Hand-over note after the visit to a maker of bank and verge machinery that sells through dealers. Its users are councils, drainage boards and solar parks, who still send people with brushcutters onto wet banks. It wants a remote-controlled tracked slope mower, worked from safe ground.

The plan is 300 a year, at a works cost under 4,500 euros, so that dealers can sell it for about 9,000.

What it must do:
- Cut 900 mm wide. The operator sets the height from the handset, from 75 mm or lower to 200 mm or higher.
- Mow banks of 30 degrees through a working day and climb short pitches of 40 degrees. Stand on 40 degrees with the power off.
- Reach 5 km/h on the level, and press on the turf with less than 15 kPa on average.
- Ride on a small trailer: at most 1,700 mm long, 1,450 wide, 750 high with the deck down, and 400 kg.
- Take a push of 2,500 N on the middle of its front.
- Meet ISO 5395, with blade tips no faster than 96.5 m/s. The cutter stops within 5 s.
- Stop within 1 s of losing the radio, and never restart by itself. Control must reach 100 m.
- Stand rain and spray to IP23.

Dealers already stock and service one 608 cc petrol engine, so we use that: 16.4 kW, vertical shaft 25.4 x 80 mm, foot with four M10 holes on a 254 mm circle. Their chargers are 24 V. They change wearing parts with hand tools and don't want to lift the engine out for it.

The maker cuts, folds, welds, machines and paints steel in its own shop. Within an hour's drive it has foundries, forges, plastic and rubber moulders, gear cutters, platers, heat treaters and electronics assemblers.

The designer's answer:

**What a 40 degree bank asks**

I design for 342 kg, my piece-by-piece estimate, or 3,355 N. With rolling resistance at a fifth of the load on the ground, and a sprocket of 103 mm pitch radius, each side needs 3,355 x (sin 30 + 0.2 cos 30) x 0.103 / 2 = 116 N m on 30 degrees and 138 N m on 40. Standing on 40 degrees takes 111 N m a side. For the structure, the worst case is half the machine, 1,680 N, on one wheel as it crosses a stump.

**Deck between the tracks**

Four tyres with 0.06 m² of contact between them would press a 400 kg machine on the turf with 65 kPa. Two tracks 180 mm wide, with 840 mm between the first and last road wheels, give 13 kPa at the same weight.

A deck ahead of the tracks would make the machine about 2.5 m long, so the deck goes between them. The width follows: a 900 mm cut, 20 mm a side for blade clearance, wall and running gap, and two tracks make 1,300 mm.

**The engine rides on the deck**

With the engine on the frame, a belt or sliding shaft would have to follow the whole lift. I bolt the engine to the deck and the cutter to its crankshaft. That saves a spindle, its bearings and a clutch, which the cost aim needs. The price is a lifted weight of 1,030 N.

Direct drive also means that the blade tips set the engine's speed. On a 900 mm circle, 2,050 rpm would give 96.6 m/s, a hair over the limit. The governor is set to 2,000, which gives 94.2 and leaves 2% for its scatter. There the engine gives 40 N m x 209 rad/s = 8.4 kW, about half its rating. A reduction to a separate spindle would free more power but bring back the parts just saved.

Two swinging blades yield to stumps where a rigid bar would shock the crankshaft. Each weighs about 0.53 kg and pulls outward with 0.53 x 209² x 0.34 = 7.9 kN. A bush with a 22 mm spigot takes this into the 10 mm carrier bar, so the M16 screw isn't in shear. The deck's steel walls reach 12 mm below the blades. In front, slit rubber covers the opening where grass enters.

**Power to tracks that don't move with the engine**

Hydraulic travel would cross from deck to frame by hose, but it needs a pump, valves, a cooler and oil that can leak on a ditch bank. Electric travel crosses by cable and suits the dealers' 24 V chargers. A belt turns a 1.5 kW generator at 2,000 x 125 / 71 = 3,520 rpm, just under its rated 3,600.

Each track has a brushed 1,600 W motor: 3.2 N m x 45 x 0.9 gives 130 N m at the sprocket, with 191 for short peaks. A 40:1 gearbox would give 115, a hair short of what 30 degrees need; 45:1 costs a ninth of the speed. On the level, at the generator's 28 V, I expect 133 rpm, and nine teeth of 72 mm pitch then make 5.2 km/h. A spring-applied brake of 8 N m on the motor holds 8 x 45 = 360 N m.

Both motors at their rating draw 166 A, and the generator gives about 52. Two 20 Ah batteries in series cover the rest, for 10 minutes at the very best. Long climbs therefore live on stored charge. A third battery cranks the engine, so a start asks the travel pair only for the relays' small current.

**Lifting 1,030 N without jamming**

Four screw jacks at the corners would have to stay in step. Instead, four cranks carry the deck on hanging links. A tie bar joins the two cranks on each side, and one self-locking actuator pushes it. A stroke of 100 mm gives 160 mm of lift.

Links alone would let the deck swing on a bank, so two 21.7 mm posts of 42CrMo4 guide it. At the top the links lean 68 degrees from plumb and pull the deck rearward with 2.5 times the lift. The post bushes feel about 1.1 times that pull. Dry bronze, at a friction of 0.3, would lose 2.5 x 1.1 x 0.3 = 0.83 of the lift and nearly jam. PTFE-lined bushes at 0.1 lose 0.28.

The deck rises 2.6 mm per mm of stroke there, so each actuator needs 1,030 x 2.6 / 2 / 0.72 = 1,860 N, or about 2,300 if friction reaches 0.15. It gives 4,000. Nothing in the model keeps the two actuators in step yet: the lag that the bushes can bear must be worked out, or position feedback added.

**A frame of tube, beams of folded plate**

The frame is 50 x 50 x 3 mm S235 tube. Half the machine on one leg, 150 mm out at the track's middle, bends it with 252 N m, or about 32 MPa. The track beams are 4 mm channels folded over the road wheels. Nothing is sprung: suspension would cost a set of arms and pivots per wheel, and mowing is done at walking pace.

The bumper is 42 x 2.5 mm tube on brackets 300 mm apart. A push of 2,500 N in the middle makes 188 N m on 2.9 cm³, or 65 MPa.

**What 300 a year lets us make**

Large press tools and castings wouldn't pay, so most pieces are laser-cut plate, folded sheet or sawn tube, welded and then powder coated. This asks for straight folds and open corners, and for drains in the legs, bumper and carrier posts. Wheel dishes are an exception: 20 a machine make 6,000 a year, enough for a small drawing tool.

Hubs, pins and pulleys are turned. The sprocket is 15 mm C45 plate, laser-cut and hardened. Engine, generator, gearmotors, actuators, tracks, batteries, controller, radio, tilt sensor and bearings are bought.

**Cables, hoses and stopping**

One conduit carries the generator, starter and engine leads from the control box to the deck, with slack for the full lift. The fuel hose has a loop for the same reason. Clips hold the motor cables clear of the rising deck. The antenna sits outside, because a steel box would screen the receiver.

The stop button breaks the feed to the relays and to the main contactor. Travel, lift, spark and fuel then go together, and the brakes fall in. A self-holding relay keeps the feed dead until the power switch is turned to start. After a radio loss, the handset's run switch must first go off. The cutter's brake acts on the generator and works through the belt. A broken belt leaves the cutter unbraked, so it needs a brake on its own shaft, unless the engine's drag alone proves to stop it in 5 s.

With its deck raised the machine tips back sooner, so a tilt lock guards steep banks. The relay board carries a tilt sensor, and each actuator has a contact that closes only at its inner end, with the deck right down. Beyond the set angle the board won't raise the deck, and unless the deck is right down it drops the main contactor, so that the brakes fall in. The deck can still be lowered; driving then waits until the run switch has been off. A lost signal counts as steep, or as raised.

**Assembly and the dealer's workshop**

The frame is welded first, then its crank pivots are reamed in line. Wheels, drives and tracks follow; each idler slides back 50 mm so that its track can be levered on. The deck is built on a bench with its engine, and the frame is lowered over its posts. Cranks, links, box, tank and actuators come last.

Each blade comes off with one screw and its locknut. For a new belt, the generator is slackened from above, under its cover, and the cutter and then the belt's pan are unbolted from below, while the engine stays in place. Having to remove the cutter is the cost of closing the pan round its hub.

**Check against the brief**

- Cut: the blades sweep 900 mm, but the opening in front is about 730 mm wide, so a clean cut at the edges is to be tested; failing that, the front rim must open wider. Height: met, from 65 to 226 mm against 75 to 200.
- 30 degrees all day: torque met, 116 N m against 130. The charge over repeated climbs is open, and to be tested: a climb at full speed draws about 148 A against 52, so the generator or batteries may have to grow. The engine's oil supply isn't shown: its maker must confirm it for 30 degrees all day and 40 briefly, or the sump must change.
- 40 degrees, short: torque met, 138 N m against 191. Grip and tipping to be tested: the tracks need a friction of 0.84, and I estimate that it tips nose-up at about 45 degrees with the deck raised. Banks over 30 degrees are for a lowered deck. That can't rest on the operator's memory: beyond an angle that the tipping test must set, the tilt lock blocks both raising the deck and driving with it raised, since backing down is nose-up too. The angle must lie above 30 degrees, or the 200 mm cut is lost there, and the test must include full-brake stops while backing down, because the lock itself can cause one.
- Standing on 40 degrees: the brakes meet it, 360 N m against 111; the tracks' grip is to be tested, and the lugs changed if it slips.
- Speed: 5.2 km/h expected at 28 V, to be tested, but about 4.4 on a low battery at 24 V. That misses the 5 asked: the motors must change, as gearing alone would cost the torque for 30 degrees, or the buyer be asked. Ground pressure: met, 11 kPa against 15.
- Size: met, about 1,506 x 1,306 x 659 mm with the deck down, the bumper's ends being the widest point, and up to 30 mm longer with the idlers run out, against 1,700 x 1,450 x 750. Mass: met, 342 kg against 400.
- Front push: met, 65 MPa against a yield of 235.
- Tip speed: 94.2 m/s with the governor at 2,000 rpm, against 96.5. Its scatter isn't known, so the highest unloaded speed must be measured, and the governor set to keep it below 2,045 rpm.
- Cutter stop: estimated at 4 s, to be tested. The other clauses of ISO 5395 are to be tested too.
- Radio loss: the board waits 0.4 s and the contactor must then drop; to be tested, as are the 100 m and IP23. No restart by itself: met by the holding relay and run switch.
- Dealers' engine: met. 24 V chargers: met for the travel batteries; the starting battery is charged by the engine. Hand tools: met for blades, belt and link bushes; wheel bearings need a press, and so do the crank and guide bushes. So wheels, cranks and guide brackets are sold as spares with these pressed in, which cost more than the bare bearing or bush. The carrier wheels also sit tight on axles welded to the frame: a puller takes them off, and their own bolt draws the new ones on.
- Cost: not costed; parts and hours must be priced against the 4,500 euros before release. Direct cutter drive, brushed motors without encoders, unsprung wheels and folded plate serve it. Without encoders, the operator must correct drift across a bank.

The tilt lock in the model that follows still lacks its angle. The tipping test must give it before the machine is released.

design.py (build123d, millimetres) builds the pieces and their assembly, and ends with product, the parts list, where each made piece names the folder of its shop programs. Its other words: bodies: what moves as one, the first standing still; joins: how the copies of a body hold; joints: a tree, each at 0 in the pose drawn; loops: pins that close a linkage; couples: gears, screws, belts and cables; cables: drawn only; order: each copy with the way it comes from, and how far; show: about six seconds of the product at work; yearly: how many are made in a year; spec: the ratings, loads, sizes and flows of such a product; drives: what moves each axis. Part 1 of 4:

FILE: design.py
"""Radio-controlled tracked slope mower: 608 cc engine, 900 cut, electric travel and deck lift.

The bumper points to -y and the machine's left is +x. Of a pair, copy 1 is the left one.
"""
from math import acos, atan2, cos, degrees, dist, hypot, pi, radians, sin, sqrt, tan

from build123d import *


SIDES = (1, -1)
BASE = (Align.CENTER, Align.CENTER, Align.MIN)
HANG = (Align.CENTER, Align.CENTER, Align.MAX)


def polar(r, angle, about=(0, 0)):
    return about[0] + r * cos(radians(angle)), about[1] + r * sin(radians(angle))


# ---------------------------------------------------------------- sizes: standard parts
CLEAR = {3: 3.2, 4: 4.5, 6: 6.6, 8: 9, 10: 11, 12: 13, 16: 17.5}
HEX = {4: (7, 2.8, 3.2, 5), 6: (10, 4, 5.2, 7), 8: (13, 5.3, 6.8, 9.2), 10: (16, 6.4, 8.4, 11.4),
       12: (18, 7.5, 10.8, 14.4), 16: (24, 10, 14.8, 19.6)}  # across flats, head, nut, locknut
WASHER = {6: (6.4, 12, 1.6), 8: (8.4, 16, 1.6), 10: (10.5, 20, 2), 12: (13, 24, 2.5), 16: (17, 30, 3)}
BEARING_BORE, BEARING_D, BEARING_W = 20, 47, 14  # 6204-2RS
SEAT_D, JOURNAL_D = BEARING_D - 0.012, BEARING_BORE + 0.01  # M7 and k6
CLINCH_HOLE, STUD_D, STUD_L = 8.7, 6, 16
WELD_NUT = (8, 14, 6.5, 10.5)  # DIN 929: thread, across flats, height, its hole
SUNK_HEAD = (33.6, 8.8, 36)  # ISO 10642 M16: head, its height, countersink
CIRCLIP = (49.5, 1.85, 1.75)  # DIN 472 for a bore of 47: groove, its width, thickness
PIVOT_CLIP, TIE_CLIP = (12, 23, 1.3), (8, 16, 1)  # DIN 6799: groove, outside, thickness
PANEL_THREAD, PANEL_HOLE = 22, 22.5  # IEC 60947-5-1 panel cut-out

# ---------------------------------------------------------------- sizes: tracks and wheels
TRACK_X, TRACK_W, LINKS, PITCH = 560, 180, 44, 72
LUG_H, CARCASS, CORD, CORE_H = 18, 17, 6, 10
WHEEL_R, ROLLER_PITCH = 75, 280
ROLLER_Z = LUG_H + CARCASS + WHEEL_R
ROLLER_Y = [-415 + ROLLER_PITCH * i for i in range(4)]
IDLER, SPROCKET = (-620, 265), (640, 230)
TEETH, SPROCKET_T = 9, 15
PITCH_R = TEETH * PITCH / (2 * pi)
TRACK_WHEELS = [(*SPROCKET, PITCH_R - CORD), (*IDLER, WHEEL_R), (ROLLER_Y[0], ROLLER_Z, WHEEL_R), (ROLLER_Y[-1], ROLLER_Z, WHEEL_R)]
TOP_RUN = degrees(atan2(IDLER[1] - SPROCKET[1], IDLER[0] - SPROCKET[0]) - acos((PITCH_R - CORD - WHEEL_R) / dist(IDLER, SPROCKET)))
CARRIER_Y, CARRIER_R, CARRIER_W, CARRIER_IN = 10, 50, 32, 33
CARRIER_Z = IDLER[1] + (WHEEL_R - CARRIER_R - (CARRIER_Y - IDLER[0]) * cos(radians(TOP_RUN))) / sin(radians(TOP_RUN))
CARRIER_SEAT, CARRIER_AXLE_D, CARRIER_POST, CARRIER_POST_H = 9, 25, 40, 104
CARRIER_DRAIN, CARRIER_DRAIN_Z = 6, 8  # in the post's rear wall, just above its weld
DISH_T, DISH_BEND, DISH_DEPTH, DISH_IN = 3, 6, 26, 30
HUB_D, HUB_STEP_D, HUB_BORE, HUB_HALF = 60, 56, 40, 57
SEAT_DEPTH = BEARING_W + 0.1  # the axle's shoulders space the bearings, so that they aren't pinched
AXLE_D, AXLE_BOLT, AXLE_TAP, AXLE_DRILL = 26, 12, 24, 30
BEAM_W, BEAM_T, BEAM_TOP, BEAM_FOOT = 150, 4, 200, 78
BEAM_NOSE, BEAM_FRONT, BEAM_REAR, BEAM_TAIL = -490, -390, 470, 540
WHEEL_GAP = BEAM_W - 2 * BEAM_T
WHEEL_PLAY = 1  # for the fold's scatter and the coat; the axle bolts draw the walls in
COLLAR_L = (WHEEL_GAP - WHEEL_PLAY) / 2 - HUB_HALF
HOUSING, HOUSING_WALL, HOUSING_Y = 50, 4, (-480, -170)
SLIDER, SLIDER_WALL, SLIDER_L, PLUG_T = 40, 3, 330, 15
SLIDER_Z = BEAM_TOP + HOUSING / 2
FORK_T, FORK_BEND, FORK_REACH, FORK_WEB = 8, 15, 90, 85
TENSION_Y, TENSION_T, TENSION_D, TENSION_ROD = -120, 10, 12, 150
BRACE_T, TENSION_WEB_L, BRIDGE_PITCH, BULKHEAD_Y, BULKHEAD_H = 6, 90, 32, 340, 70
DRIVE_X, DRIVE_T, DRIVE_TILT = 457, 8, 10
MOTOR_OFFSET, NOSE_D, DRIVE_PCD = 112, 70, 110
SPACER_H, SPACER_L, SPACER_Z, SPACER_WALL = 60, 125, 160, 2.5
OUTPUT_D, OUTPUT_KEY, OUTPUT_KEY_L = 30, (8, 7), 45  # DIN 6885 key
SPROCKET_PCD, SPROCKET_PILOT, SPROCKET_FLANGE_D = 80, 50, 110
SPROCKET_HUB = (18, 30, 58)  # ends of its neck, flange and pilot
SPROCKET_HUB_X = TRACK_X - SPROCKET_T / 2 - SPROCKET_HUB[1]

# ---------------------------------------------------------------- sizes: frame
TUBE, TUBE_WALL, TUBE_R = 50, 3, 6
RAIL_X, RAIL_Z, RAIL_FRONT, RAIL_REAR, MITRE = 385, 445, -473, 405, 22.5
RAIL_OUT, RAIL_IN, RAIL_TOP = RAIL_X + TUBE / 2, RAIL_X - TUBE / 2, RAIL_Z + TUBE / 2
CROSS_Y = -615
CORNER = RAIL_FRONT - CROSS_Y
LEG_Y, LEG_LEAN, LEG_FROM, LEG_TO = (-455, 380), 20, 8, 352
LEG_VENT, LEG_VENT_AT = 4, LEG_TO - 14
BUMPER_D, BUMPER_WALL, BUMPER_Y, BUMPER_Z, BUMPER_VENT = 42, 2.5, -708, 440, 4
BUMPER_HALF, BUMPER_SWEEP, BUMPER_BEND, BUMPER_END = 470, 45, 126, 110
NOSE_HALF, NOSE_T, NOSE_SLOPE, NOSE_L, NOSE_LIP, NOSE_FOLD = 286, 2, 53, 128, 22, 118
GUSSET_T, BRACKET_X, TACK_D, TACK_STEP = 3, 150, 10, 140
SHELF_Z, SHELF_T, SHELF_REAR, SHELF_LIP = 338, 4, 655, 24
SHELF_BAY = (690, 55)  # room for the raised deck
SHELF_SLOT, SHELF_SLOT_X, SHELF_SLOT_Y = (20, 9), 440, (428, 568)
LIP_HOLE, LIP_HOLES = 6, [(s * SHELF_SLOT_X, SHELF_Z + 11) for s in SIDES]
GUARD_T, CRUSH_D, CRUSH_BORE, CRUSH_SINK = 3, 16, 10.2, 20

# ---------------------------------------------------------------- sizes: deck lift
PIVOT_Y, PIVOT_D, TIE_PIN_D = (-266, 209), 16, 10
CRANK_T, BUSH_FLANGE, CRANK_BUSH_D = 6, 2, 20
CRANK_X = RAIL_OUT + BUSH_FLANGE + CRANK_T / 2
UPPER_ARM, UPPER_ANGLE, LOWER_ARM, LOWER_ANGLE = 100, 69, 120, -77
CRANK_RANGE = (-2.6, 57.7)  # the ends of the actuators' stroke of 100
LINK_L, LINK_LEAD, LINK_W, LINK_BUSH_D, LINK_BUSH_L = 138, 42, 22, 14, 9
TIE, TIE_WALL, TIE_END, TIE_SLOT, TIE_SLOT_L = 25, 2, 16, 7, 54
TIE_L = PIVOT_Y[1] - PIVOT_Y[0]
ACTUATOR_Z, ROD_Y, EYE_Y, UPRIGHT_T, CLEVIS_T = 604, 25, 346, 10, 6
CLEVIS_HALF = 14
POST_X, POST_Y, POST_STUD, POST_TOP = 320, -55, 44, 485  # the sleeve on top only catches a deck that drops below its range
GUIDE_BORE, GUIDE_BUSH_D, GUIDE_BUSH_L, GUIDE_FLANGE = 22, 25, 15, (32, 1.5)  # ISO 3547 flanged bush
POST_D = GUIDE_BORE - 0.3
GUIDE_T, GUIDE_BEND, GUIDE_W, GUIDE_Z, GUIDE_BOLTS = 6, 10, 110, (361, 477), 60
FOOT, FOOT_T, FOOT_BOLTS, FOOT_SLIDE, SLEEVE_L = (58, 220), 8, 165, 6, 22
TIE_PINS = [polar(UPPER_ARM, UPPER_ANGLE, (y, RAIL_Z)) for y in PIVOT_Y]
LOW_PINS = [polar(LOWER_ARM, LOWER_ANGLE, (y, RAIL_Z)) for y in PIVOT_Y]
LINK_DROP = sqrt(LINK_L**2 - LINK_LEAD**2)
LUG_PINS = [(y - LINK_LEAD, z - LINK_DROP) for y, z in LOW_PINS]
TIE_Z = TIE_PINS[0][1]


def lift(turn):
    """How far the deck rises when the cranks turn by so many degrees."""
    y, z = polar(LOWER_ARM, LOWER_ANGLE + turn, (PIVOT_Y[0], RAIL_Z))
    return z - sqrt(LINK_L**2 - (y - LUG_PINS[0][0]) ** 2) - LUG_PINS[0][1]


def stroke(turn):
    """How far an actuator runs out for the same turn."""
    y, z = polar(UPPER_ARM, UPPER_ANGLE + turn, (PIVOT_Y[0], RAIL_Z))
    return hypot(EYE_Y - ROD_Y + TIE_PINS[0][0] - y, z - TIE_Z) - (EYE_Y - ROD_Y)


LIFT_RANGE = [round(lift(a), 1) for a in CRANK_RANGE]

# ---------------------------------------------------------------- sizes: deck and cutter (heights from the deck's top)
DECK_Y, DECK_Z, DECK_T, DECK_HALF, DECK_REACH, DECK_ARC = -45, 172, 4, 463, 492, 780
DECK_SWEEP = degrees(atan2(DECK_HALF, sqrt(DECK_ARC**2 - DECK_HALF**2)))
DECK_CORNER = DECK_REACH - DECK_ARC * (1 - cos(radians(DECK_SWEEP)))
RIM_T, RIM_H, FRONT_RIM_H, MOUTH_SWEEP = 3, 112, 55, 28
RIM_SWEEP = degrees(atan2(DECK_HALF - RIM_T, DECK_ARC - DECK_REACH + DECK_CORNER))  # to the side rims' inner corners
RIB, RIB_WALL, RIB_Y = (40, 20), 3, 140
SKIRT_T, SKIRT_H, SKIRT_SWEEP, SLIT_STEP, SLIT_H, SLITS = 5, 115, 30.7, 7.5, 85, 7
STRIP_T, STRIP_H, SKIRT_BOLTS, SKIRT_BOLT_STEP = 3, 26, 13, 5
SKIRT_ANGLES = [SKIRT_BOLT_STEP * (i - (SKIRT_BOLTS - 1) / 2) for i in range(SKIRT_BOLTS)]
SLIT_ANGLES = [SLIT_STEP * (i - (SLITS - 1) / 2) for i in range(SLITS)]
DOUBLER, DOUBLER_T = (260, 2 * RIB_Y - RIB[0]), 6
ENGINE_PCD, ENGINE_PILOT = 254, 70  # SAE J609 vertical-shaft foot
SHAFT_D, SHAFT_END, SHAFT_KEY, SHAFT_KEY_L, SHOULDER_Z = 25.4, 80.2, (6.35, 6.35), 50, -20  # SAE J609 shaft, 1 x 3 5/32 inch
GENERATOR_Y, GENERATOR_BOLTS, GENERATOR_SLIDE, GENERATOR_FOOT_T = 257, (236, 60), 32, 10
GENERATOR_SHAFT, GENERATOR_KEY, GENERATOR_KEY_L = 17, (5, 5), 18  # DIN 6885 key
PULLEY_D, SMALL_PULLEY_D, PULLEY_W, GROOVE_Z = 125, 71, 24, 15  # datum diameters for an SPZ 825 belt
GROOVE_W, GROOVE_DEPTH, GROOVE_RIM, GROOVE_ANGLE = 9.7, 11, 2, {PULLEY_D: 38, SMALL_PULLEY_D: 34}  # ISO 4183 groove SPZ
BELT_GUARD_Y, BELT_GUARD_HALF, BELT_GUARD_H, BELT_GUARD_FOOT = (-80, 360), 76, 52, 28
BELT_GUARD_BOLTS = [(s * (BELT_GUARD_HALF + BELT_GUARD_FOOT / 2), y) for s in SIDES for y in (175, 339)]
CUTTER_HUB = (32, 44, 54)  # ends of its neck, flange and pilot
CUTTER_NECK_D, CUTTER_PCD, CUTTER_PILOT, CUTTER_FLANGE_D = 50, 76, 45, 105
BAR_T, BAR_W, BAR_HOLE, BLADE_PIVOT, CUT_D = 10, 80, 22, 260, 900
BAR_Z = SHOULDER_Z - PULLEY_W - CUTTER_HUB[2]
BLADE_T, BLADE_W, BLADE_EDGE, BLADE_BEVEL, BLADE_BUSH_D = 5, 70, 130, 30, 30
BLADE_L = round(sqrt((CUT_D / 2) ** 2 - (BLADE_W / 2) ** 2) - BLADE_PIVOT, 1)
BLADE_PLAY, BLADE_COLLAR, BLADE_LAND, BLADE_BOLT_L = 0.8, 7, 0.5, 45
COVER_HALF, COVER_L, COVER_H, COVER_T, COVER_FOOT, COVER_BOLTS = 140, 180, 150, 2, 28, (312, 130)
COVER_CLIP = (-98, 20)  # the bolt of the conduit's clip
BLOCK_TOP, SCREEN_Z, SCREEN_R = 196, 320, 108

# ---------------------------------------------------------------- sizes: box, tank and electrics
BOX_HALF, BOX_FRONT, BOX_REAR, BOX_TOP, BOX_T = 418, 408, 634, 620, 2
RIDGE_Y, KNEE_Z, LID_FRONT_Z, LID_REAR_Z, LID_EAVES = 503, 524, 590, 484, 3
BOX_Y, FLOOR_Z = (BOX_FRONT + BOX_REAR) / 2, SHELF_Z + BOX_T
LID_PLAY = 0.3  # room for the powder coats under each lip of the lid
LID_FRONT, LID_REAR = BOX_FRONT - LID_PLAY - BOX_T, BOX_REAR + LID_PLAY + BOX_T
LID_LINE = [(LID_REAR, LID_REAR_Z), (LID_REAR, KNEE_Z), (RIDGE_Y, BOX_TOP), (LID_FRONT, BOX_TOP), (LID_FRONT, LID_FRONT_Z)]
LID_FRONT_SCREWS, LID_REAR_SCREWS = [(s * 388, 601) for s in SIDES], [(x, 498) for x in (375, 125, -125, -375)]
PANEL_X = {"stop": 0, "power": 90, "meter": 160, "antenna": 240}
PANEL = Plane((0, (RIDGE_Y + LID_LINE[1][0]) / 2, (BOX_TOP + KNEE_Z) / 2), (1, 0, 0), (0, BOX_TOP - KNEE_Z, LID_LINE[1][0] - RIDGE_Y))
VENT, VENT_D, FAN, FAN_HOLES, FAN_T, GRILLE_T = (518, 466), 88, 92, 82.5, 25, 8
SOCKET = (456, 582)
MOTOR_GLAND, LEAD_GLAND, CONDUIT_GLAND = (25, 29, 28, 18), (16, 19, 25, 10), (32, 36, 30, 24)  # EN 62444: thread, across flats, length, bore
GLAND_STEM, GLAND_PLAY, MOTOR_CABLE_D, CONDUIT_D = 9, 0.3, 17, 28.5
MOTOR_GLANDS, CONDUIT_AT = [(354, 532), (-354, 515)], (-356, 562)
LEAD_GLANDS = [(354, 570), (-394, 535)]
CLIP_T, CLIP_REACH, CLIP_BOLTS = 2, 11, [(s * 300, 358) for s in SIDES]  # DIN 3016 clips
TANK_HALF, TANK_FRONT, TANK_REAR, TANK_Z, TANK_H, TANK_T = 305, 325, 405, 528, 196, 1.5
TANK_INNER = TANK_HALF - TANK_T
TANK_BOLTS = [(s * 321, TANK_Z + dz) for s in SIDES for dz in (35, -35)]
DIAMOND, DIAMOND_STEP, BEAD_W, BEAD_DEPTH = (68, 55), 86, 12, 3
NECK, NECK_THREAD, NECK_PITCH, NECK_SPIGOT, NECK_H = (245, 365), 42, 1.5, 42, 24
OUTLET, OUTLET_TAP, OUTLET_SPIGOT, OUTLET_H = (65, 365), 10, 14, 12
COCK_DROP, COCK_TAIL, COCK_RISER, COCK_SEAL = 19, 28, 30, (10.2, 16, 1)
HOSE_D, TAIL_D, PICK_UP, PICK_UP_TAIL = 10, 6.6, (16, 22, 16), 20  # for hose of 6 bore
BATTERY, BATTERY_POLE, TRAY_X, TRAY_H = (77, 181, 167), 72, -200, 30
BATTERY_X, BATTERY_Z = [TRAY_X + (BATTERY[0] + 0.2) * i for i in (-1, 0, 1)], FLOOR_Z + BOX_T
CLAMP_RODS, CLAMP_T, CLAMP_ROD_L = (TRAY_X - 129, TRAY_X + 129), 5, 195
CONTROLLER, CONTROLLER_AT = (190, 180, 60), (265, BOX_Y)
CONTACTOR_AT, RECTIFIER_AT = (50, 462), (30, 588)
FUSE_AT, STARTER_FUSE_AT, FUSE_BOX_AT = (-35, 482), (-366, BOX_Y), (45, 522)
UNIT_FEET = {CONTROLLER_AT: [(s * 105, t * 70) for s in SIDES for t in SIDES], CONTACTOR_AT: [(40, 0), (-40, 0)],
             RECTIFIER_AT: [(62, 0), (-62, 0)], FUSE_BOX_AT: [(46, 0), (-46, 0)], **{at: [(0, 50), (0, -50)] for at in (FUSE_AT, STARTER_FUSE_AT)}}
FOOT_H = 3
UNIT_STUDS = [(at[0] + x, at[1] + y) for at, feet in UNIT_FEET.items() for x, y in feet]
BOX_BOLTS = [(s * 396, BOX_Y + t * 92) for s in SIDES for t in SIDES]
SHELF_NUTS = BOX_BOLTS + [(x, BOX_Y) for x in CLAMP_RODS]
BOARD, BOARD_Y, STANDOFF_H = (160, 96, 1.6), -36, 10
BOARD_HOLES = [(x, s * 43) for x in (-75, 0, 75) for s in SIDES]
BOARD_Z = FLOOR_Z + CONTROLLER[2] + STANDOFF_H
BOARD_PLUGS = {"supply": (-60, -39), "right lift": (-32, -39), "left lift": (-16, -39), "engine": (40, -39),
               "stop": (-56, 39), "contactor": (-32, 39), "meter": (-15, 39), "fan": (9, 39), "radio": (55, 39)}


# ---------------------------------------------------------------- sketch helpers
def contour(plane, corners):
    """A polygon through corners (u, v); a third number rounds that corner."""
    with BuildSketch(plane) as sketch:
        Polygon(*[c[:2] for c in corners], align=None)
        for u, v, r in (c for c in corners if len(c) == 3):
            fillet(sketch.vertices().sort_by_distance((u, v, 0))[0], r)
    return sketch.sketch


def beside(line, t):
    """The line that runs t to the left of the given one."""
    ways = [(Vector(b) - Vector(a)).normalized() for a, b in zip(line, line[1:])]
    lefts = [Vector(-w.Y, w.X) for w in ways]
    moved = [Vector(p) + (a + b) * (t / (1 + a.dot(b))) for p, a, b in zip(line, [lefts[0], *lefts], [*lefts, lefts[-1]])]
    return [(p.X, p.Y) for p in moved]


def folded(plane, line, t, r):
    """Section of a folded sheet: one face follows the line, the metal lies to its left, r is the inside radius."""
    back = beside(line, t)
    lefts = [(Vector(b) - Vector(a)).cross(Vector(c) - Vector(b)).Z > 0 for a, b, c in zip(line, line[1:], line[2:])]
    face = [(*p, r + t * left) for p, left in zip(line[1:], lefts)]
    other = [(*p, r + t * (not left)) for p, left in zip(back[1:], lefts)]
    return contour(plane, [line[0], *face, line[-1], back[-1], *other[::-1], back[0]])


def wrapped(circles, grow=0):
    """The closed line drawn tight round circles (u, v, r) that are listed anticlockwise."""
    pairs = list(zip(circles, circles[1:] + circles[:1]))
    leaves = [degrees(atan2(b[1] - a[1], b[0] - a[0]) - acos((a[2] - b[2]) / dist(a[:2], b[:2]))) for a, b in pairs]
    edges = []
    for (a, b), way, onward in zip(pairs, leaves, leaves[1:] + leaves[:1]):
        edges.append(Edge.make_line(polar(a[2] + grow, way, a), polar(b[2] + grow, way, b)))
        if b[2] + grow:
            edges.append(Edge.make_three_point_arc(*[polar(b[2] + grow, way + f * ((onward - way) % 360), b) for f in (0, 0.5, 1)]))
    return Wire(edges)


def turned(profile):
    """Half section through (radius, z) points, to revolve about Z."""
    return contour(Plane.XZ, profile)


def box_section(plane, w, h, wall, r):
    with BuildSketch(plane) as sketch:
        RectangleRounded(w, h, r)
        RectangleRounded(w - 2 * wall, h - 2 * wall, r - wall, mode=Mode.SUBTRACT)
    return sketch.sketch


def circles(plane, centres, d):
    with BuildSketch(plane) as sketch:
        with Locations(*centres):
            Circle(d / 2)
    return sketch.sketch


def keyed_bore(d, key):
    """A bore with its keyway toward +x."""
    with BuildSketch() as sketch:
        Circle(d / 2 + 0.02)
        Rectangle(keyway_top(d, key), key[0], align=(Align.MIN, Align.CENTER))
    return sketch.sketch


def keyway_top(d, key):
    return round(d / 2 + 0.45 * key[1] + 0.15, 1)


def key_floor(d, key):
    return d / 2 - 0.55 * key[1]


def cowl(rows, foot=3):
    """Sections across Y for a loft, from rows (y, x0, x1, z0, z1, top radius)."""
    return [contour(Plane.XZ.offset(-y), [(x0, z0, foot), (x1, z0, foot), (x1, z1, r), (x0, z1, r)]) for y, x0, x1, z0, z1, r in rows]


def ring_of(pcd, count=4, start=45, about=(0, 0)):
    return [polar(pcd / 2, start + 360 * i / count, about) for i in range(count)]


def corners_of(size, about=(0, 0)):
    return [(about[0] + s * size[0] / 2, about[1] + t * size[1] / 2) for s in SIDES for t in SIDES]


# ---------------------------------------------------------------- frame
def mitred_tube(length, front, rear):
    """Frame tube along Y from 0; a mitred end is longer on the +x side."""
    reach, skew = TUBE, [TUBE * tan(radians(m)) for m in (front, rear)]
    with BuildPart() as tube:
        extrude(box_section(Plane.XZ.offset(reach), TUBE, TUBE, TUBE_WALL, TUBE_R), amount=-length - 2 * reach)
        plan = [(-TUBE, skew[0]), (TUBE, -skew[0]), (TUBE, length + skew[1]), (-TUBE, length - skew[1])]
        extrude(contour(Plane.XY, plan), amount=TUBE, both=True, mode=Mode.INTERSECT)
    return tube.part


RAIL_PIVOTS = [y - RAIL_FRONT for y in PIVOT_Y]
RAIL_BOLTS = [POST_Y + s * GUIDE_BOLTS / 2 - RAIL_FRONT for s in SIDES]
CORNER_L, CROSS_L = round(CORNER * sqrt(2), 1), 2 * (RAIL_X - CORNER)


def make_rail():
    with BuildPart() as rail:
        add(mitred_tube(RAIL_REAR - RAIL_FRONT, MITRE, 0))
        extrude(circles(Plane.YZ, [(y, 0) for y in RAIL_PIVOTS], PIVOT_D), amount=TUBE, both=True, mode=Mode.SUBTRACT)
        extrude(circles(Plane.YZ, [(y, 0) for y in RAIL_BOLTS], CRUSH_D), amount=TUBE, both=True, mode=Mode.SUBTRACT)
        with Locations(*[Location((s * TUBE / 2, y, 0), (0, 90 * s, 0)) for s in SIDES for y in RAIL_BOLTS]):
            CounterSinkHole(CRUSH_D / 2, CRUSH_SINK / 2, TUBE_WALL, 90)  # filled by the crush tube's weld and dressed flush
    return rail.part


def make_crush_tube():  # keeps the bracket's bolt from closing the rail
    return plain_sleeve(CRUSH_D, CRUSH_BORE, TUBE)


def make_corner_tube():
    return mitred_tube(CORNER_L, MITRE, MITRE)


def make_front_tube():
    return mitred_tube(CROSS_L, MITRE, MITRE)


def make_rail_cap():
    with BuildPart() as cap:
        with BuildSketch(Plane.XZ):
            RectangleRounded(TUBE - 2, TUBE - 2, TUBE_R)
        extrude(amount=-BOX_T)
    return cap.part


def leg_point(out, up):
    """A place, given from the rail's upper outer edge, in the leg's own axes: x down its length, y outward."""
    lean = radians(LEG_LEAN)
    return out * sin(lean) - up * cos(lean), out * cos(lean) + up * sin(lean) + TUBE / 2


LEG_SEAT = (TRACK_X - BEAM_W / 2 - RAIL_OUT, BEAM_TOP - RAIL_TOP)
LEG_NOTCHES = [[leg_point(0, 20), leg_point(0, -TUBE), leg_point(-70, -TUBE)],
               [leg_point(LEG_SEAT[0], LEG_SEAT[1] - 100), leg_point(*LEG_SEAT), leg_point(LEG_SEAT[0] + 60, LEG_SEAT[1])]]
LEG_NOTCH_R = (TUBE_R, 2 * BEAM_T)


def make_leg():
    """Notched at the top for the rail and at the foot for the track beam; all four walls meet both, and are welded all round."""
    with BuildPart() as leg:
        extrude(box_section(Plane.YZ.offset(LEG_FROM), TUBE, TUBE, TUBE_WALL, TUBE_R), amount=LEG_TO - LEG_FROM)
        for (a, corner, b), r in zip(LEG_NOTCHES, LEG_NOTCH_R):
            across = (a[0] + b[0] - corner[0], a[1] + b[1] - corner[1])
            extrude(contour(Plane.XY, [a, (*corner, r), b, across]), amount=TUBE, both=True, mode=Mode.SUBTRACT)
        extrude(circles(Plane.XZ, [(LEG_VENT_AT, 0)], LEG_VENT), amount=TUBE, mode=Mode.SUBTRACT)  # weld vent and drain
    return leg.part


def make_beam(side=1):
    """Channel over the road wheels; its inner wall runs on to the front leg and the drive plate."""
    half, bend, seat = BEAM_W / 2, 2 * BEAM_T, 45
    arches = [c for a, b in zip(ROLLER_Y, ROLLER_Y[1:]) for c in
              ((a + 45, BEAM_FOOT, 30), (a + 85, ROLLER_Z, 30), (b - 85, ROLLER_Z, 30), (b - 45, BEAM_FOOT, 30))]
    toe, heel = (ROLLER_Y[0] - 45, BEAM_FOOT, 10), (BEAM_REAR, BEAM_FOOT, 20)
    outer = [(BEAM_FRONT, BEAM_TOP), (BEAM_FRONT, BEAM_TOP - 14), toe, *arches, heel, (BEAM_REAR, BEAM_TOP)]
    inner = [(BEAM_NOSE, BEAM_TOP), (BEAM_NOSE, ROLLER_Z, 10), toe, *arches, heel, (BEAM_TAIL, ROLLER_Z + 10, 20), (BEAM_TAIL, BEAM_TOP)]
    plan = [(-half, BEAM_NOSE), (-seat, BEAM_NOSE, 5), (-seat, BEAM_FRONT, 10), (half, BEAM_FRONT), (half, BEAM_REAR),
            (-seat, BEAM_REAR, 10), (-seat, BEAM_TAIL, 5), (-half, BEAM_TAIL)]
    line = [(half, BEAM_FOOT), (half, BEAM_TOP), (-half, BEAM_TOP), (-half, BEAM_FOOT)]
    with BuildPart() as blank:
        extrude(contour(Plane.YZ.offset(half - bend), outer), amount=bend)
        extrude(contour(Plane.YZ.offset(-half), inner), amount=bend)
        extrude(contour(Plane.XY.offset(BEAM_TOP - bend), plan), amount=bend)
    with BuildPart() as beam:
        extrude(folded(Plane.XZ.offset(-BEAM_NOSE), line, BEAM_T, BEAM_T), amount=BEAM_NOSE - BEAM_TAIL)
        add(blank.part, mode=Mode.INTERSECT)
        extrude(circles(Plane.YZ, [(y, ROLLER_Z) for y in ROLLER_Y], CLEAR[AXLE_BOLT]), amount=BEAM_W, both=True, mode=Mode.SUBTRACT)
        if side < 0:
            mirror(about=Plane.YZ, mode=Mode.REPLACE)
    return beam.part


def make_left_beam():
    return make_beam(1)


def make_right_beam():
    return make_beam(-1)


def make_bulkhead():  # keeps the beam's section square beside the rear leg
    half, top = WHEEL_GAP / 2, BEAM_TOP - BEAM_T
    with BuildPart() as bulkhead:
        extrude(contour(Plane.XZ, [(-half, top - BULKHEAD_H), (half, top - BULKHEAD_H), (half, top, BEAM_T), (-half, top, BEAM_T)]),
                amount=BRACE_T / 2, both=True)
    return bulkhead.part


def make_leg_bridge():  # carries the front leg's load over to the tension housing
    heights = (BEAM_TOP, BEAM_TOP + HOUSING - TUBE_R)
    on_leg = [(RAIL_OUT + (RAIL_TOP - z) * tan(radians(LEG_LEAN)), z) for z in heights[::-1]]
    with BuildPart() as bridge:
        extrude(contour(Plane.XZ, [*[(TRACK_X - HOUSING / 2, z) for z in heights], *on_leg]), amount=BRACE_T / 2, both=True)
    return bridge.part


SPACER_W = TRACK_X - BEAM_W / 2 - DRIVE_X - DRIVE_T


def make_drive_spacer():
    with BuildPart() as spacer:
        extrude(box_section(Plane.XZ, SPACER_W, SPACER_H, SPACER_WALL, 2 * SPACER_WALL), amount=SPACER_L)
    return spacer.part


DRIVE_BOLTS = ring_of(DRIVE_PCD, start=45 - DRIVE_TILT, about=SPROCKET)
GUARD_LINE = [(725, 228), (725, 298), (SHELF_REAR - 8, SHELF_Z - SHELF_T)]


def make_drive_plate():
    top, foot = SHELF_Z - SHELF_T, SPACER_Z - SPACER_H / 2 - 8
    with BuildPart() as plate:
        extrude(contour(Plane.YZ, [(RAIL_REAR, top), (RAIL_REAR, foot, 10), (670, foot, 40), (733, 190, 40), (733, 303, 10), (665, top, 10)]),
                amount=DRIVE_T / 2, both=True)
        extrude(circles(Plane.YZ, [SPROCKET], NOSE_D + 0.4), amount=DRIVE_T, both=True, mode=Mode.SUBTRACT)
        extrude(circles(Plane.YZ, DRIVE_BOLTS, CLEAR[10]), amount=DRIVE_T, both=True, mode=Mode.SUBTRACT)
    return plate.part


def make_shelf():
    under = SHELF_Z - SHELF_T
    with BuildPart() as shelf:
        extrude(folded(Plane.YZ, [(RAIL_REAR, under), (SHELF_REAR, under), (SHELF_REAR, under + SHELF_LIP)], SHELF_T, SHELF_T),
                amount=DRIVE_X + DRIVE_T / 2, both=True)
        with BuildSketch():
            with Locations((0, RAIL_REAR)):
                RectangleRounded(SHELF_BAY[0], 2 * SHELF_BAY[1], 20)
            with Locations(*SHELF_NUTS):
                Circle(CLINCH_HOLE / 2)
            with Locations(*[(s * SHELF_SLOT_X, y) for s in SIDES for y in SHELF_SLOT_Y]):
                SlotOverall(*SHELF_SLOT)
        extrude(amount=SHELF_Z, mode=Mode.SUBTRACT)
        extrude(circles(Plane.XZ, LIP_HOLES, LIP_HOLE), amount=-SHELF_REAR, mode=Mode.SUBTRACT)
    return shelf.part


def make_motor_guard():
    with BuildPart() as guard:
        extrude(folded(Plane.YZ, GUARD_LINE, GUARD_T, GUARD_T), amount=DRIVE_X, both=True)
    return guard.part


BUMPER_KNEE = polar(BUMPER_BEND, BUMPER_SWEEP - 90, (BUMPER_HALF, BUMPER_BEND))
BUMPER_TIP = polar(BUMPER_END, BUMPER_SWEEP, BUMPER_KNEE)


def make_bumper():
    left = lambda p: (-p[0], p[1])
    with BuildPart() as bumper:
        with BuildLine() as path:
            Line(left(BUMPER_TIP), left(BUMPER_KNEE))
            RadiusArc(left(BUMPER_KNEE), (-BUMPER_HALF, 0), -BUMPER_BEND)
            Line((-BUMPER_HALF, 0), (BUMPER_HALF, 0))
            RadiusArc((BUMPER_HALF, 0), BUMPER_KNEE, -BUMPER_BEND)
            Line(BUMPER_KNEE, BUMPER_TIP)
        with BuildSketch(Plane(left(BUMPER_TIP), z_dir=polar(1, -BUMPER_SWEEP))):
            Circle(BUMPER_D / 2)
            Circle(BUMPER_D / 2 - BUMPER_WALL, mode=Mode.SUBTRACT)
        sweep(path=path.line)
        Cylinder(BUMPER_VENT / 2, BUMPER_D, align=HANG, mode=Mode.SUBTRACT)  # weld vent and drain
    return bumper.part


def make_bumper_cap():
    with BuildPart() as cap:
        Cylinder(BUMPER_D / 2 - 0.5, BOX_T, align=BASE)
    return cap.part


def make_bumper_bracket():
    rear = CROSS_Y - TUBE / 2
    with BuildPart() as bracket:
        extrude(contour(Plane.YZ, [(rear, RAIL_Z - 19), (rear, RAIL_Z + 19), (BUMPER_Y + 8, BUMPER_Z + 16), (BUMPER_Y + 8, BUMPER_Z - 16)]),
                amount=DRIVE_T / 2, both=True)
        extrude(circles(Plane.YZ, [(BUMPER_Y, BUMPER_Z)], BUMPER_D), amount=DRIVE_T, both=True, mode=Mode.SUBTRACT)
    return bracket.part


NOSE_FOOT = polar(BUMPER_D / 2, 90 + NOSE_SLOPE, (BUMPER_Y, BUMPER_Z))
NOSE_PEAK = polar(NOSE_L, NOSE_SLOPE, NOSE_FOOT)
NOSE_LINE = [NOSE_FOOT, NOSE_PEAK, polar(NOSE_LIP, NOSE_SLOPE - NOSE_FOLD, NOSE_PEAK)]
NOSE_FACE = Plane((0, *NOSE_FOOT), (1, 0, 0), (0, *polar(1, 90 + NOSE_SLOPE)))


def make_nose_plate():
    with BuildPart() as plate:
        extrude(folded(Plane.YZ, NOSE_LINE, NOSE_T, NOSE_T), amount=NOSE_HALF, both=True)
        with BuildSketch(NOSE_FACE):  # the five tack welds on the bumper, as tabs
            with GridLocations(TACK_STEP, 0, 5, 1):
                Circle(TACK_D / 2)
        extrude(amount=NOSE_T)
    return plate.part


def make_nose_gusset():
    rear = RAIL_FRONT - TUBE / 2 * sqrt(2) - (RAIL_X - NOSE_HALF + GUSSET_T)  # where it meets the corner tube
    corners = [polar(14, NOSE_SLOPE, NOSE_FOOT), (*NOSE_PEAK, NOSE_T), NOSE_LINE[2], (rear, RAIL_TOP), (rear, RAIL_TOP - TUBE),
               (BUMPER_Y + 12, RAIL_TOP - TUBE + 5), (BUMPER_Y, BUMPER_Z)]
    with BuildPart() as gusset:
        extrude(contour(Plane.YZ, corners), amount=GUSSET_T / 2, both=True)
        extrude(circles(Plane.YZ, [(BUMPER_Y, BUMPER_Z)], BUMPER_D), amount=GUSSET_T, both=True, mode=Mode.SUBTRACT)
    return gusset.part


def make_upright():
    """Carries an actuator's rear eye."""
    foot = RAIL_TOP - TUBE + 7
    corners = [(EYE_Y - 80, RAIL_TOP - 12, 4), (EYE_Y - 30, foot + 6, 10), (EYE_Y - 4, foot + 6, 4), (EYE_Y - 4, RAIL_TOP + 10, 20),
               (EYE_Y + 18, ACTUATOR_Z - 40, 20), (EYE_Y + 18, ACTUATOR_Z + 20, 12),
               (EYE_Y - 18, ACTUATOR_Z + 20, 12), (EYE_Y - 22, ACTUATOR_Z - 52, 20), (EYE_Y - 80, RAIL_TOP + 6, 20)]
    with BuildPart() as upright:
        extrude(contour(Plane.YZ, corners), amount=UPRIGHT_T / 2, both=True)
        extrude(circles(Plane.YZ, [(EYE_Y, ACTUATOR_Z)], 10.3), amount=UPRIGHT_T, both=True, mode=Mode.SUBTRACT)
    return upright.part


# ---------------------------------------------------------------- undercarriage
def make_track():
    """Rubber track 180 x 72 x 44: a pair of Z-shaped lugs and a horned core bar on each link."""
    root = [(15, 2), (35, 2), (57, -26), (89, -26), (89, 1), (70, 1), (48, 29), (15, 29)]
    crown = [(20, 8), (38, 8), (60, -20), (85, -20), (85, -5), (67, -5), (45, 23), (20, 23)]
    outside = CARCASS - CORD
    with BuildPart() as link:
        loft([contour(Plane.XY.offset(outside - 5), root), contour(Plane.XY.offset(outside + LUG_H), crown)], ruled=True)
        with Locations(*[(x, 0, outside + LUG_H - 1) for x in range(32, 80, 14)]):  # sipes
            Box(1.2, PITCH, 2, align=BASE, mode=Mode.SUBTRACT)
        mirror(about=Plane.YZ)
        with Locations((0, 15, outside - 5)):  # rib across the centre band
            Box(22, 6, 10, align=BASE)
        horns = [(-27, -2), (27, -2), (23, -30), (17, -30), (13, -CORD - CORE_H), (-13, -CORD - CORE_H), (-17, -30), (-23, -30)]
        extrude(contour(Plane.XZ, horns), amount=11, both=True)
    cords = Plane.YZ * wrapped(TRACK_WHEELS, CORD)

    def station(links):
        at = links / LINKS % 1
        return Plane(cords.position_at(at), (1, 0, 0), cords.tangent_at(at).cross(Vector(1, 0, 0))).location

    with BuildPart() as track:
        for inner, outer, width in ((CORD, CARCASS, TRACK_W), (0, CORD, 124), (CARCASS, CARCASS + 2, 24)):
            extrude(Plane.YZ * Face(wrapped(TRACK_WHEELS, outer), [wrapped(TRACK_WHEELS, inner)]), amount=width / 2, both=True)
        with Locations(*[station(i + 0.5) for i in range(LINKS)]):
            add(link.part)
        with Locations(*[station(i) * Pos(0, 0, 5) for i in range(LINKS)]):
            Box(20, 36, 16, align=HANG, mode=Mode.SUBTRACT)  # pockets for the sprocket's teeth
        split(bisect_by=Plane.XY)
    return track.part


def make_sprocket():
    root, tip = PITCH_R - CORD - CORE_H, PITCH_R + 3
    with BuildPart() as sprocket:
        with BuildSketch():
            Circle(root)
            with PolarLocations(0, TEETH):
                add(contour(Plane.XY, [(root - 6, -19), (tip, -8, 5), (tip, 8, 5), (root - 6, 19)]))
            Circle(SPROCKET_PILOT / 2 + 0.15, mode=Mode.SUBTRACT)
            with Locations(*ring_of(SPROCKET_PCD)):
                Circle(CLEAR[10] / 2 + 0.5, mode=Mode.SUBTRACT)
        extrude(amount=SPROCKET_T)
    return sprocket.part


def hub_profile(neck_d, flange_d, pilot_d, ends):
    neck, flange, pilot = ends
    return [(neck_d / 2 - 1, 0), (neck_d / 2, 1), (neck_d / 2, neck), (flange_d / 2 - 1, neck), (flange_d / 2, neck + 1), (flange_d / 2, flange),
            (pilot_d / 2, flange), (pilot_d / 2, pilot - 1), (pilot_d / 2 - 1, pilot)]


SPROCKET_HUB_PROFILE = hub_profile(56, SPROCKET_FLANGE_D, SPROCKET_PILOT, SPROCKET_HUB)


def keyed_wheel(profile, bore, key, tapped=()):
    """A turned piece with a keyed bore, chamfered at both mouths, and M10 holes through its flange."""
    length, r = profile[-1][1], bore / 2 + 0.02
    with BuildPart() as wheel:
        revolve(turned([*profile, (r + 0.5, length), (r, length - 0.5), (r, 0.5), (r + 0.5, 0)]), Axis.Z)
        extrude(keyed_bore(bore, key), amount=length, mode=Mode.SUBTRACT)
        if tapped:
            extrude(circles(Plane.XY, tapped, 10), amount=length, mode=Mode.SUBTRACT)
    return wheel.part


def make_sprocket_hub():
    return keyed_wheel(SPROCKET_HUB_PROFILE, OUTPUT_D, OUTPUT_KEY, ring_of(SPROCKET_PCD))


DISH_LINE = [(HUB_STEP_D / 2 + 0.15, 0), (WHEEL_R, 0), (WHEEL_R, DISH_DEPTH)]


def make_wheel_dish():
    with BuildPart() as dish:
        revolve(folded(Plane.XZ, DISH_LINE, DISH_T, DISH_BEND), Axis.Z)
    return dish.part


def both_ends(half):
    """A profile that is the same at both ends, from its upper half."""
    return [(r, -z) for r, z in half[::-1]] + half


HUB_OUTSIDE = [(HUB_D / 2, DISH_IN), (HUB_STEP_D / 2, DISH_IN), (HUB_STEP_D / 2, HUB_HALF - 1), (HUB_STEP_D / 2 - 1, HUB_HALF)]
HUB_INSIDE = [(HUB_BORE / 2, HUB_HALF - SEAT_DEPTH), (SEAT_D / 2, HUB_HALF - SEAT_DEPTH), (SEAT_D / 2, HUB_HALF - 0.5), (SEAT_D / 2 + 0.5, HUB_HALF)]


def make_wheel_hub():
    with BuildPart() as hub:
        revolve(turned(both_ends(HUB_OUTSIDE) + both_ends(HUB_INSIDE)[::-1]), Axis.Z)
    return hub.part


def axle_profile(d, shoulder, end):
    return [(d / 2, shoulder), (JOURNAL_D / 2, shoulder), (JOURNAL_D / 2, end - 0.8), (JOURNAL_D / 2 - 0.8, end)]


WHEEL_AXLE = axle_profile(AXLE_D, HUB_HALF - BEARING_W, HUB_HALF + COLLAR_L - 0.5)
CARRIER_AXLE = axle_profile(CARRIER_AXLE_D, CARRIER_IN + CARRIER_SEAT, CARRIER_IN + CARRIER_SEAT + BEARING_W - 0.5)


def tapped_axle(half):
    """An axle with a shoulder for each bearing and an M12 hole in each end."""
    end, core, r = half[-1][1], 10.2 / 2, AXLE_BOLT / 2
    hole = [(0, end - AXLE_DRILL - core * tan(radians(31))), (core, end - AXLE_DRILL), (core, end - AXLE_TAP),
            (r, end - AXLE_TAP), (r, end - 0.5), (r + 0.5, end)]
    with BuildPart() as axle:
        revolve(turned(both_ends(half) + both_ends(hole)[::-1]), Axis.Z)
    return axle.part


def make_wheel_axle():
    return tapped_axle(WHEEL_AXLE)


def make_carrier_axle():
    return tapped_axle(CARRIER_AXLE)


def plain_sleeve(d, bore, length):
    with BuildPart() as sleeve:
        Cylinder(d / 2, length, align=BASE)
        Cylinder(bore / 2, length, align=BASE, mode=Mode.SUBTRACT)
    return sleeve.part


COLLAR_R = (AXLE_D + 1) / 2
COLLAR = [(COLLAR_R, 0), (COLLAR_R, COLLAR_L - 1), (COLLAR_R - 1, COLLAR_L)], BEARING_BORE + 0.2


def make_axle_collar():
    return flanged_bush(*COLLAR)


CARRIER_OUTSIDE = [(CARRIER_R - 3, 0), (CARRIER_R, 3), (CARRIER_R, CARRIER_W - 3), (CARRIER_R - 3, CARRIER_W)]
CARRIER_BORE = BEARING_D - 0.08

CARRIER_INSIDE = [(HUB_BORE / 2, 0), (HUB_BORE / 2, CARRIER_SEAT), (CARRIER_BORE / 2, CARRIER_SEAT), (CARRIER_BORE / 2, CARRIER_W - 1),
                  (CARRIER_BORE / 2 + 1, CARRIER_W)]
CIRCLIP_Z = CARRIER_SEAT + BEARING_W + 0.1


def make_carrier_wheel():
    with BuildPart() as wheel:
        revolve(turned(CARRIER_OUTSIDE + CARRIER_INSIDE[::-1]), Axis.Z)
        extrude(circles(Plane.XY.offset(CIRCLIP_Z), [(0, 0)], CIRCLIP[0]), amount=CIRCLIP[1], mode=Mode.SUBTRACT)
    return wheel.part


def make_carrier_post():
    with BuildPart() as post:
        extrude(box_section(Plane.XY, CARRIER_POST, CARRIER_POST, TUBE_WALL, TUBE_R), amount=CARRIER_POST_H)
        extrude(circles(Plane.YZ, [(0, CARRIER_Z - BEAM_TOP)], CARRIER_AXLE_D), amount=CARRIER_POST, both=True, mode=Mode.SUBTRACT)
        extrude(circles(Plane.XZ, [(0, CARRIER_DRAIN_Z)], CARRIER_DRAIN), amount=-CARRIER_POST, mode=Mode.SUBTRACT)  # drain
    return post.part


def make_tension_housing():
    with BuildPart() as housing:
        extrude(box_section(Plane.XZ, HOUSING, HOUSING, HOUSING_WALL, TUBE_R), amount=HOUSING_Y[0] - HOUSING_Y[1])
    return housing.part


def make_slider():
    with BuildPart() as slider:
        extrude(box_section(Plane.XZ, SLIDER, SLIDER, SLIDER_WALL, TUBE_R), amount=-SLIDER_L)
    return slider.part


def make_slider_plug():  # tapped M12
    size = SLIDER - 2 * SLIDER_WALL - 0.1
    with BuildPart() as plug:
        with BuildSketch():
            RectangleRounded(size, size, TUBE_R - SLIDER_WALL)
            Circle(TENSION_D / 2, mode=Mode.SUBTRACT)
        extrude(amount=PLUG_T)
    return plug.part


def make_tension_lug():
    half = HOUSING / 2
    with BuildPart() as lug:
        extrude(contour(Plane.XZ, [(-half, 0), (half, 0), (half, HOUSING, TUBE_R), (-half, HOUSING, TUBE_R)]), amount=TENSION_T / 2, both=True)
        extrude(circles(Plane.XZ, [(0, half)], CLEAR[TENSION_D] + 1), amount=TENSION_T, both=True, mode=Mode.SUBTRACT)
    return lug.part


def make_tension_web():  # ties the lug to the housing, and leaves the outer side free for spanners
    with BuildPart() as web:
        Box(BRACE_T, TENSION_WEB_L, HOUSING - TUBE_R, align=BASE)
    return web.part


def make_idler_fork():
    """About the idler's axle; its cheeks rise from the slider."""
    half, low, nose = WHEEL_GAP / 2 + FORK_T, BEAM_TOP + 1 - IDLER[1], 30
    flat = FORK_REACH - FORK_BEND - FORK_T - 2
    cheek = [(FORK_REACH, low), (FORK_REACH, low + FORK_WEB), (flat, low + FORK_WEB), (10, nose, 20), (-nose, nose, 20), (-nose, -nose, 20), (flat, low)]
    with BuildPart() as fork:
        extrude(folded(Plane.XY, [(half, -nose), (half, FORK_REACH), (-half, FORK_REACH), (-half, -nose)], FORK_T, FORK_BEND), amount=100, both=True)
        extrude(contour(Plane.YZ, cheek), amount=half, both=True, mode=Mode.INTERSECT)
        extrude(circles(Plane.YZ, [(0, 0)], CLEAR[AXLE_BOLT]), amount=half, both=True, mode=Mode.SUBTRACT)
    return fork.part


# The gearmotor lies along its output (z), with its flange on z = 0 and its motor toward +x.
GEARBOX_T, MOTOR_L, BRAKE_L, MOTOR_R = 50, 90, 80, 60
GEAR_D, GEAR_Z, GEAR_W = 90, 8, 20
OUTPUT_SHOULDER = SPROCKET_HUB_X - DRIVE_X
OUTPUT_END = OUTPUT_SHOULDER + SPROCKET_HUB[2] - 2


def make_gearbox():
    with BuildPart() as gearbox:
        extrude(Face(wrapped([(0, 0, 72), (MOTOR_OFFSET, 0, MOTOR_R + 2)])), amount=-GEARBOX_T)
        fillet(gearbox.edges().group_by(Axis.Z)[0], 2)
        Cylinder(NOSE_D / 2, OUTPUT_SHOULDER - 6, align=BASE)
        chamfer(gearbox.edges().sort_by(Axis.Z)[-1], 1)
        with BuildSketch(Plane.XY.offset(-GEARBOX_T)):  # finned motor body
            with Locations((MOTOR_OFFSET, 0)):
                Circle(MOTOR_R - 6)
                with PolarLocations(MOTOR_R - 4, 24):
                    Rectangle(8, 5)
        extrude(amount=-MOTOR_L)
        extrude(circles(Plane.XY.offset(-35), [(0, 0)], OUTPUT_D + 6.1), amount=OUTPUT_END, mode=Mode.SUBTRACT)
        extrude(circles(Plane.XY.offset(0.1 - GEAR_Z), [(0, 0)], GEAR_D + 2), amount=-GEAR_W - 0.2, mode=Mode.SUBTRACT)
        extrude(circles(Plane.XY, ring_of(DRIVE_PCD), 10), amount=-22, mode=Mode.SUBTRACT)
    return gearbox.part


def make_motor_brake():
    """Brush gear and spring-applied brake under one cap, with the cable's socket."""
    with BuildPart() as cap:
        Cylinder(MOTOR_R - 4, BRAKE_L, align=HANG)
        fillet(cap.edges().sort_by(Axis.Z)[0], 10)
        extrude(circles(Plane.YZ, [(0, -18)], 24), amount=MOTOR_R + 6)
    return cap.part


def keyed_shaft(profile, d, key, key_l, key_z, hole_d, hole_depth):
    """A bought unit's shaft, free end upward, with its key seat and end thread."""
    end = max(z for _, z in profile)
    with BuildPart() as shaft:
        revolve(turned(profile), Axis.Z)
        with BuildSketch(Plane.YZ.offset(key_floor(d, key))):
            with Locations((0, key_z)):
                SlotOverall(key_l, key[0], rotation=90)
        extrude(amount=key[1], mode=Mode.SUBTRACT)
        extrude(circles(Plane.XY.offset(end), [(0, 0)], hole_d), amount=-hole_depth, mode=Mode.SUBTRACT)
    return shaft.part


def shaft_profile(start, collar_d, shoulder, d, end):
    return [(0, start), (collar_d / 2, start), (collar_d / 2, shoulder), (d / 2, shoulder), (d / 2, end - 1), (d / 2 - 1, end), (0, end)]


OUTPUT_KEY_Z = (OUTPUT_SHOULDER + OUTPUT_END) / 2


def make_output_shaft():
    """With the last gear of the unit."""
    profile = shaft_profile(-34.9, OUTPUT_D + 6, OUTPUT_SHOULDER, OUTPUT_D, OUTPUT_END)
    with BuildPart() as shaft:
        add(keyed_shaft(profile, OUTPUT_D, OUTPUT_KEY, OUTPUT_KEY_L, OUTPUT_KEY_Z, 12, 30))
        extrude(circles(Plane.XY.offset(-GEAR_Z), [(0, 0)], GEAR_D), amount=-GEAR_W)
    return shaft.part


# ---------------------------------------------------------------- deck lift
def make_crank():
    upper, lower = polar(UPPER_ARM, UPPER_ANGLE), polar(LOWER_ARM, LOWER_ANGLE)
    with BuildPart() as crank:
        with BuildSketch(Plane.YZ):
            add(Face(wrapped([(0, 0, 26), (*upper, TIE_PIN_D)])))
            add(Face(wrapped([(0, 0, 26), (*lower, 15)])))
            Circle(CRANK_BUSH_D / 2, mode=Mode.SUBTRACT)
            with Locations(upper, lower):
                Circle(5.1, mode=Mode.SUBTRACT)
        extrude(amount=CRANK_T / 2, both=True)
    return crank.part


def make_link():
    with BuildPart() as link:
        with BuildSketch(Plane.YZ):
            with Locations((0, -LINK_L / 2)):
                SlotCenterToCenter(LINK_L, LINK_W, rotation=90)
            with Locations((0, 0), (0, -LINK_L)):
                Circle(LINK_BUSH_D / 2 + 0.15, mode=Mode.SUBTRACT)
        extrude(amount=CRANK_T / 2, both=True)
    return link.part


def make_tie_bar():
    """Along X, about its middle; the cranks come up through the slots in its underside."""
    half = TIE_L / 2 + TIE_END
    with BuildPart() as bar:
        extrude(box_section(Plane.YZ, TIE, TIE, TIE_WALL, 2 * TIE_WALL), amount=half, both=True)
        with BuildSketch():
            with Locations((half, 0), (-half, 0)):
                SlotOverall(2 * TIE_SLOT_L, TIE_SLOT)
        extrude(amount=-TIE, mode=Mode.SUBTRACT)
        extrude(circles(Plane.XZ, [(s * TIE_L / 2, 0) for s in SIDES], TIE_PIN_D), amount=TIE, both=True, mode=Mode.SUBTRACT)
    return bar.part


def eye_lug(half, height, r, t, hole):
    """A tapered lug about its hole, with its foot height below."""
    with BuildPart() as lug:
        with BuildSketch(Plane.YZ):
            add(Face(wrapped([(-half, -height, 0), (half, -height, 0), (0, 0, r)])))
            Circle(hole / 2, mode=Mode.SUBTRACT)
        extrude(amount=t / 2, both=True)
    return lug.part


def make_clevis_lug():
    return eye_lug(26, ACTUATOR_Z - TIE_Z + 4, 14, CLEVIS_T, 10.3)


def make_deck_lug():
    return eye_lug(24, LUG_PINS[0][1] - DECK_Z, 16, CRANK_T, 10.3)


def bush(d, bore, flange_d, length, flange=BUSH_FLANGE):
    """Outside profile and bore of a flanged bush whose flange stands on z = 0."""
    return [(flange_d / 2, 0), (flange_d / 2, flange), (d / 2, flange), (d / 2, length - 0.4), (d / 2 - 0.4, length)], bore


CRANK_BUSH = bush(CRANK_BUSH_D + 0.05, PIVOT_D + 0.05, 28, BUSH_FLANGE + CRANK_T)
LINK_BUSH = bush(LINK_BUSH_D, 10.2, 20, LINK_BUSH_L)
GUIDE_BUSH = bush(GUIDE_BUSH_D + 0.05, GUIDE_BORE, GUIDE_FLANGE[0], GUIDE_BUSH_L, GUIDE_FLANGE[1])


def flanged_bush(profile, bore):
    with BuildPart() as piece:
        revolve(turned([*profile, (bore / 2, profile[-1][1]), (bore / 2, 0)]), Axis.Z)
    return piece.part


def make_crank_bush():
    return flanged_bush(*CRANK_BUSH)


def make_link_bush():
    return flanged_bush(*LINK_BUSH)


def make_guide_bush():
    return flanged_bush(*GUIDE_BUSH)


def pin(d, head_d, head_h, grip, clip):
    """Outline of a headed pin that hangs from z = 0, and its clip's groove: diameter, from, to."""
    r, length = (d - 0.08) / 2, round(grip + clip[2] + 4.5)
    outline = [(r - 1, -length), (r, 1 - length), (r, 0), (head_d / 2, 0), (head_d / 2, head_h - 1), (head_d / 2 - 1, head_h)]
    return outline, (clip[0], -grip - clip[2] - 0.05, -grip)


PIVOT_HEAD_X = CRANK_X + CRANK_T / 2 + 0.3
PIVOT_GRIP, TIE_GRIP = PIVOT_HEAD_X - RAIL_IN + WASHER[16][2] + 1, TIE + WASHER[10][2] + 0.7
PIVOT_PIN = pin(PIVOT_D, 28, 4, PIVOT_GRIP, PIVOT_CLIP)
TIE_PIN = pin(TIE_PIN_D, 18, 3, TIE_GRIP, TIE_CLIP)


def headed_pin(outline, groove):
    d, low, high = groove
    with BuildPart() as piece:
        revolve(turned([(0, outline[0][1]), *outline, (0, outline[-1][1])]), Axis.Z)
        revolve(turned([(d / 2, low), (d, low), (d, high), (d / 2, high)]), Axis.Z, mode=Mode.SUBTRACT)
    return piece.part


def make_pivot_pin():
    return headed_pin(*PIVOT_PIN)


def make_tie_pin():
    return headed_pin(*TIE_PIN)


def make_guide_bracket():
    """About the post's axis, with its web toward +x."""
    web, tip = RAIL_IN - POST_X, -37
    line = [(tip, GUIDE_Z[0]), (web, GUIDE_Z[0]), (web, GUIDE_Z[1]), (tip, GUIDE_Z[1])]
    half = GUIDE_W / 2
    with BuildPart() as bracket:
        extrude(folded(Plane.XZ, line, GUIDE_T, GUIDE_BEND), amount=half, both=True)
        plan = [(web, -half), (web, half), (10, half), (tip, 26, 5), (tip, -26, 5), (10, -half)]
        extrude(contour(Plane.XY, plan), amount=GUIDE_Z[1], mode=Mode.INTERSECT)
        Cylinder(GUIDE_BUSH_D / 2, GUIDE_Z[1], align=BASE, mode=Mode.SUBTRACT)
        extrude(circles(Plane.YZ, [(s * GUIDE_BOLTS / 2, RAIL_Z) for s in SIDES], CRUSH_BORE), amount=web, mode=Mode.SUBTRACT)
    return bracket.part


POST_L = POST_TOP - DECK_Z
POST_PROFILE = [(POST_D / 2 - 1, 0), (POST_D / 2, 1), (POST_D / 2, POST_L - 1), (POST_D / 2 - 1, POST_L), (8, POST_L),
                (8, POST_L + POST_STUD + 0.5), (6.5, POST_L + POST_STUD + 2)]


def make_guide_post():
    with BuildPart() as post:
        revolve(turned([(0, 0), *POST_PROFILE, (0, POST_PROFILE[-1][1])]), Axis.Z)
    return post.part


def make_post_foot():
    with BuildPart() as foot:
        with BuildSketch():
            RectangleRounded(*FOOT, 8)
            Circle(POST_D / 2 + 0.1, mode=Mode.SUBTRACT)
            with GridLocations(0, FOOT_BOLTS, 1, 2):
                SlotCenterToCenter(FOOT_SLIDE, CLEAR[10], mode=Mode.SUBTRACT)  # the post is set to its bushes
        extrude(amount=FOOT_T)
    return foot.part


STOP_SLEEVE = (27, 16.5, SLEEVE_L)


def make_stop_sleeve():
    return plain_sleeve(*STOP_SLEEVE)


# The actuator lies along -y from its rear eye, with its motor toward -x.
ROD_D, ROD_EYE = 26, ROD_Y - EYE_Y
ACTUATOR_MOTOR = (-61, 24)


def make_actuator():
    with BuildPart() as case:
        with Locations((0, -66, 9)):
            Box(44, 68, 70)
        fillet(case.edges(), 5)
        extrude(circles(Plane.XZ.offset(100), [(0, 0)], 46), amount=40)
        revolve(contour(Plane.XY.offset(ACTUATOR_MOTOR[1]), [(-20, ACTUATOR_MOTOR[0]), *[(x, ACTUATOR_MOTOR[0] + r) for x, r in
                ((-20, 26), (-24, 26), (-24, 30), (-114, 30), (-114, 31), (-120, 31), (-123, 27), (-123, 10), (-126, 9), (-126, 0))]]),
                Axis((0, *ACTUATOR_MOTOR), (1, 0, 0)))
        extrude(Plane.YZ * Face(wrapped([(-34, -13, 0), (0, 0, 13), (-34, 13, 0)])), amount=CLEVIS_HALF, both=True)
        Box(UPRIGHT_T + 0.4, 52, 40, mode=Mode.SUBTRACT)
        extrude(circles(Plane.YZ, [(0, 0)], 10.2), amount=CLEVIS_HALF, both=True, mode=Mode.SUBTRACT)
        extrude(circles(Plane.XZ.offset(105), [(0, 0)], ROD_D + 0.1), amount=40, mode=Mode.SUBTRACT)
    return case.part


def make_actuator_tube():
    with BuildPart() as tube:
        with BuildSketch(Plane.XZ.offset(140)):
            Circle(20)
            with Locations((0, 20)):
                RectangleRounded(16, 22, 2)  # rail for the limit switches
        extrude(amount=138)
        extrude(circles(Plane.XZ.offset(278), [(0, 0)], 36), amount=10)
        extrude(circles(Plane.XZ.offset(140), [(0, 0)], ROD_D + 0.1), amount=150, mode=Mode.SUBTRACT)
    return tube.part


def make_actuator_rod():
    with BuildPart() as rod:
        extrude(circles(Plane.XZ.offset(125), [(0, 0)], ROD_D), amount=-ROD_EYE - 125 + 15)
        fillet(rod.edges().sort_by(Axis.Y)[0], 3)
        with Locations(*[(s * (TIE / 2 + 4.8), ROD_EYE - 5, 0) for s in SIDES]):
            Box(10, 50, ROD_D, mode=Mode.SUBTRACT)
        extrude(circles(Plane.YZ, [(ROD_EYE, 0)], 10.2), amount=ROD_D, both=True, mode=Mode.SUBTRACT)
    return rod.part
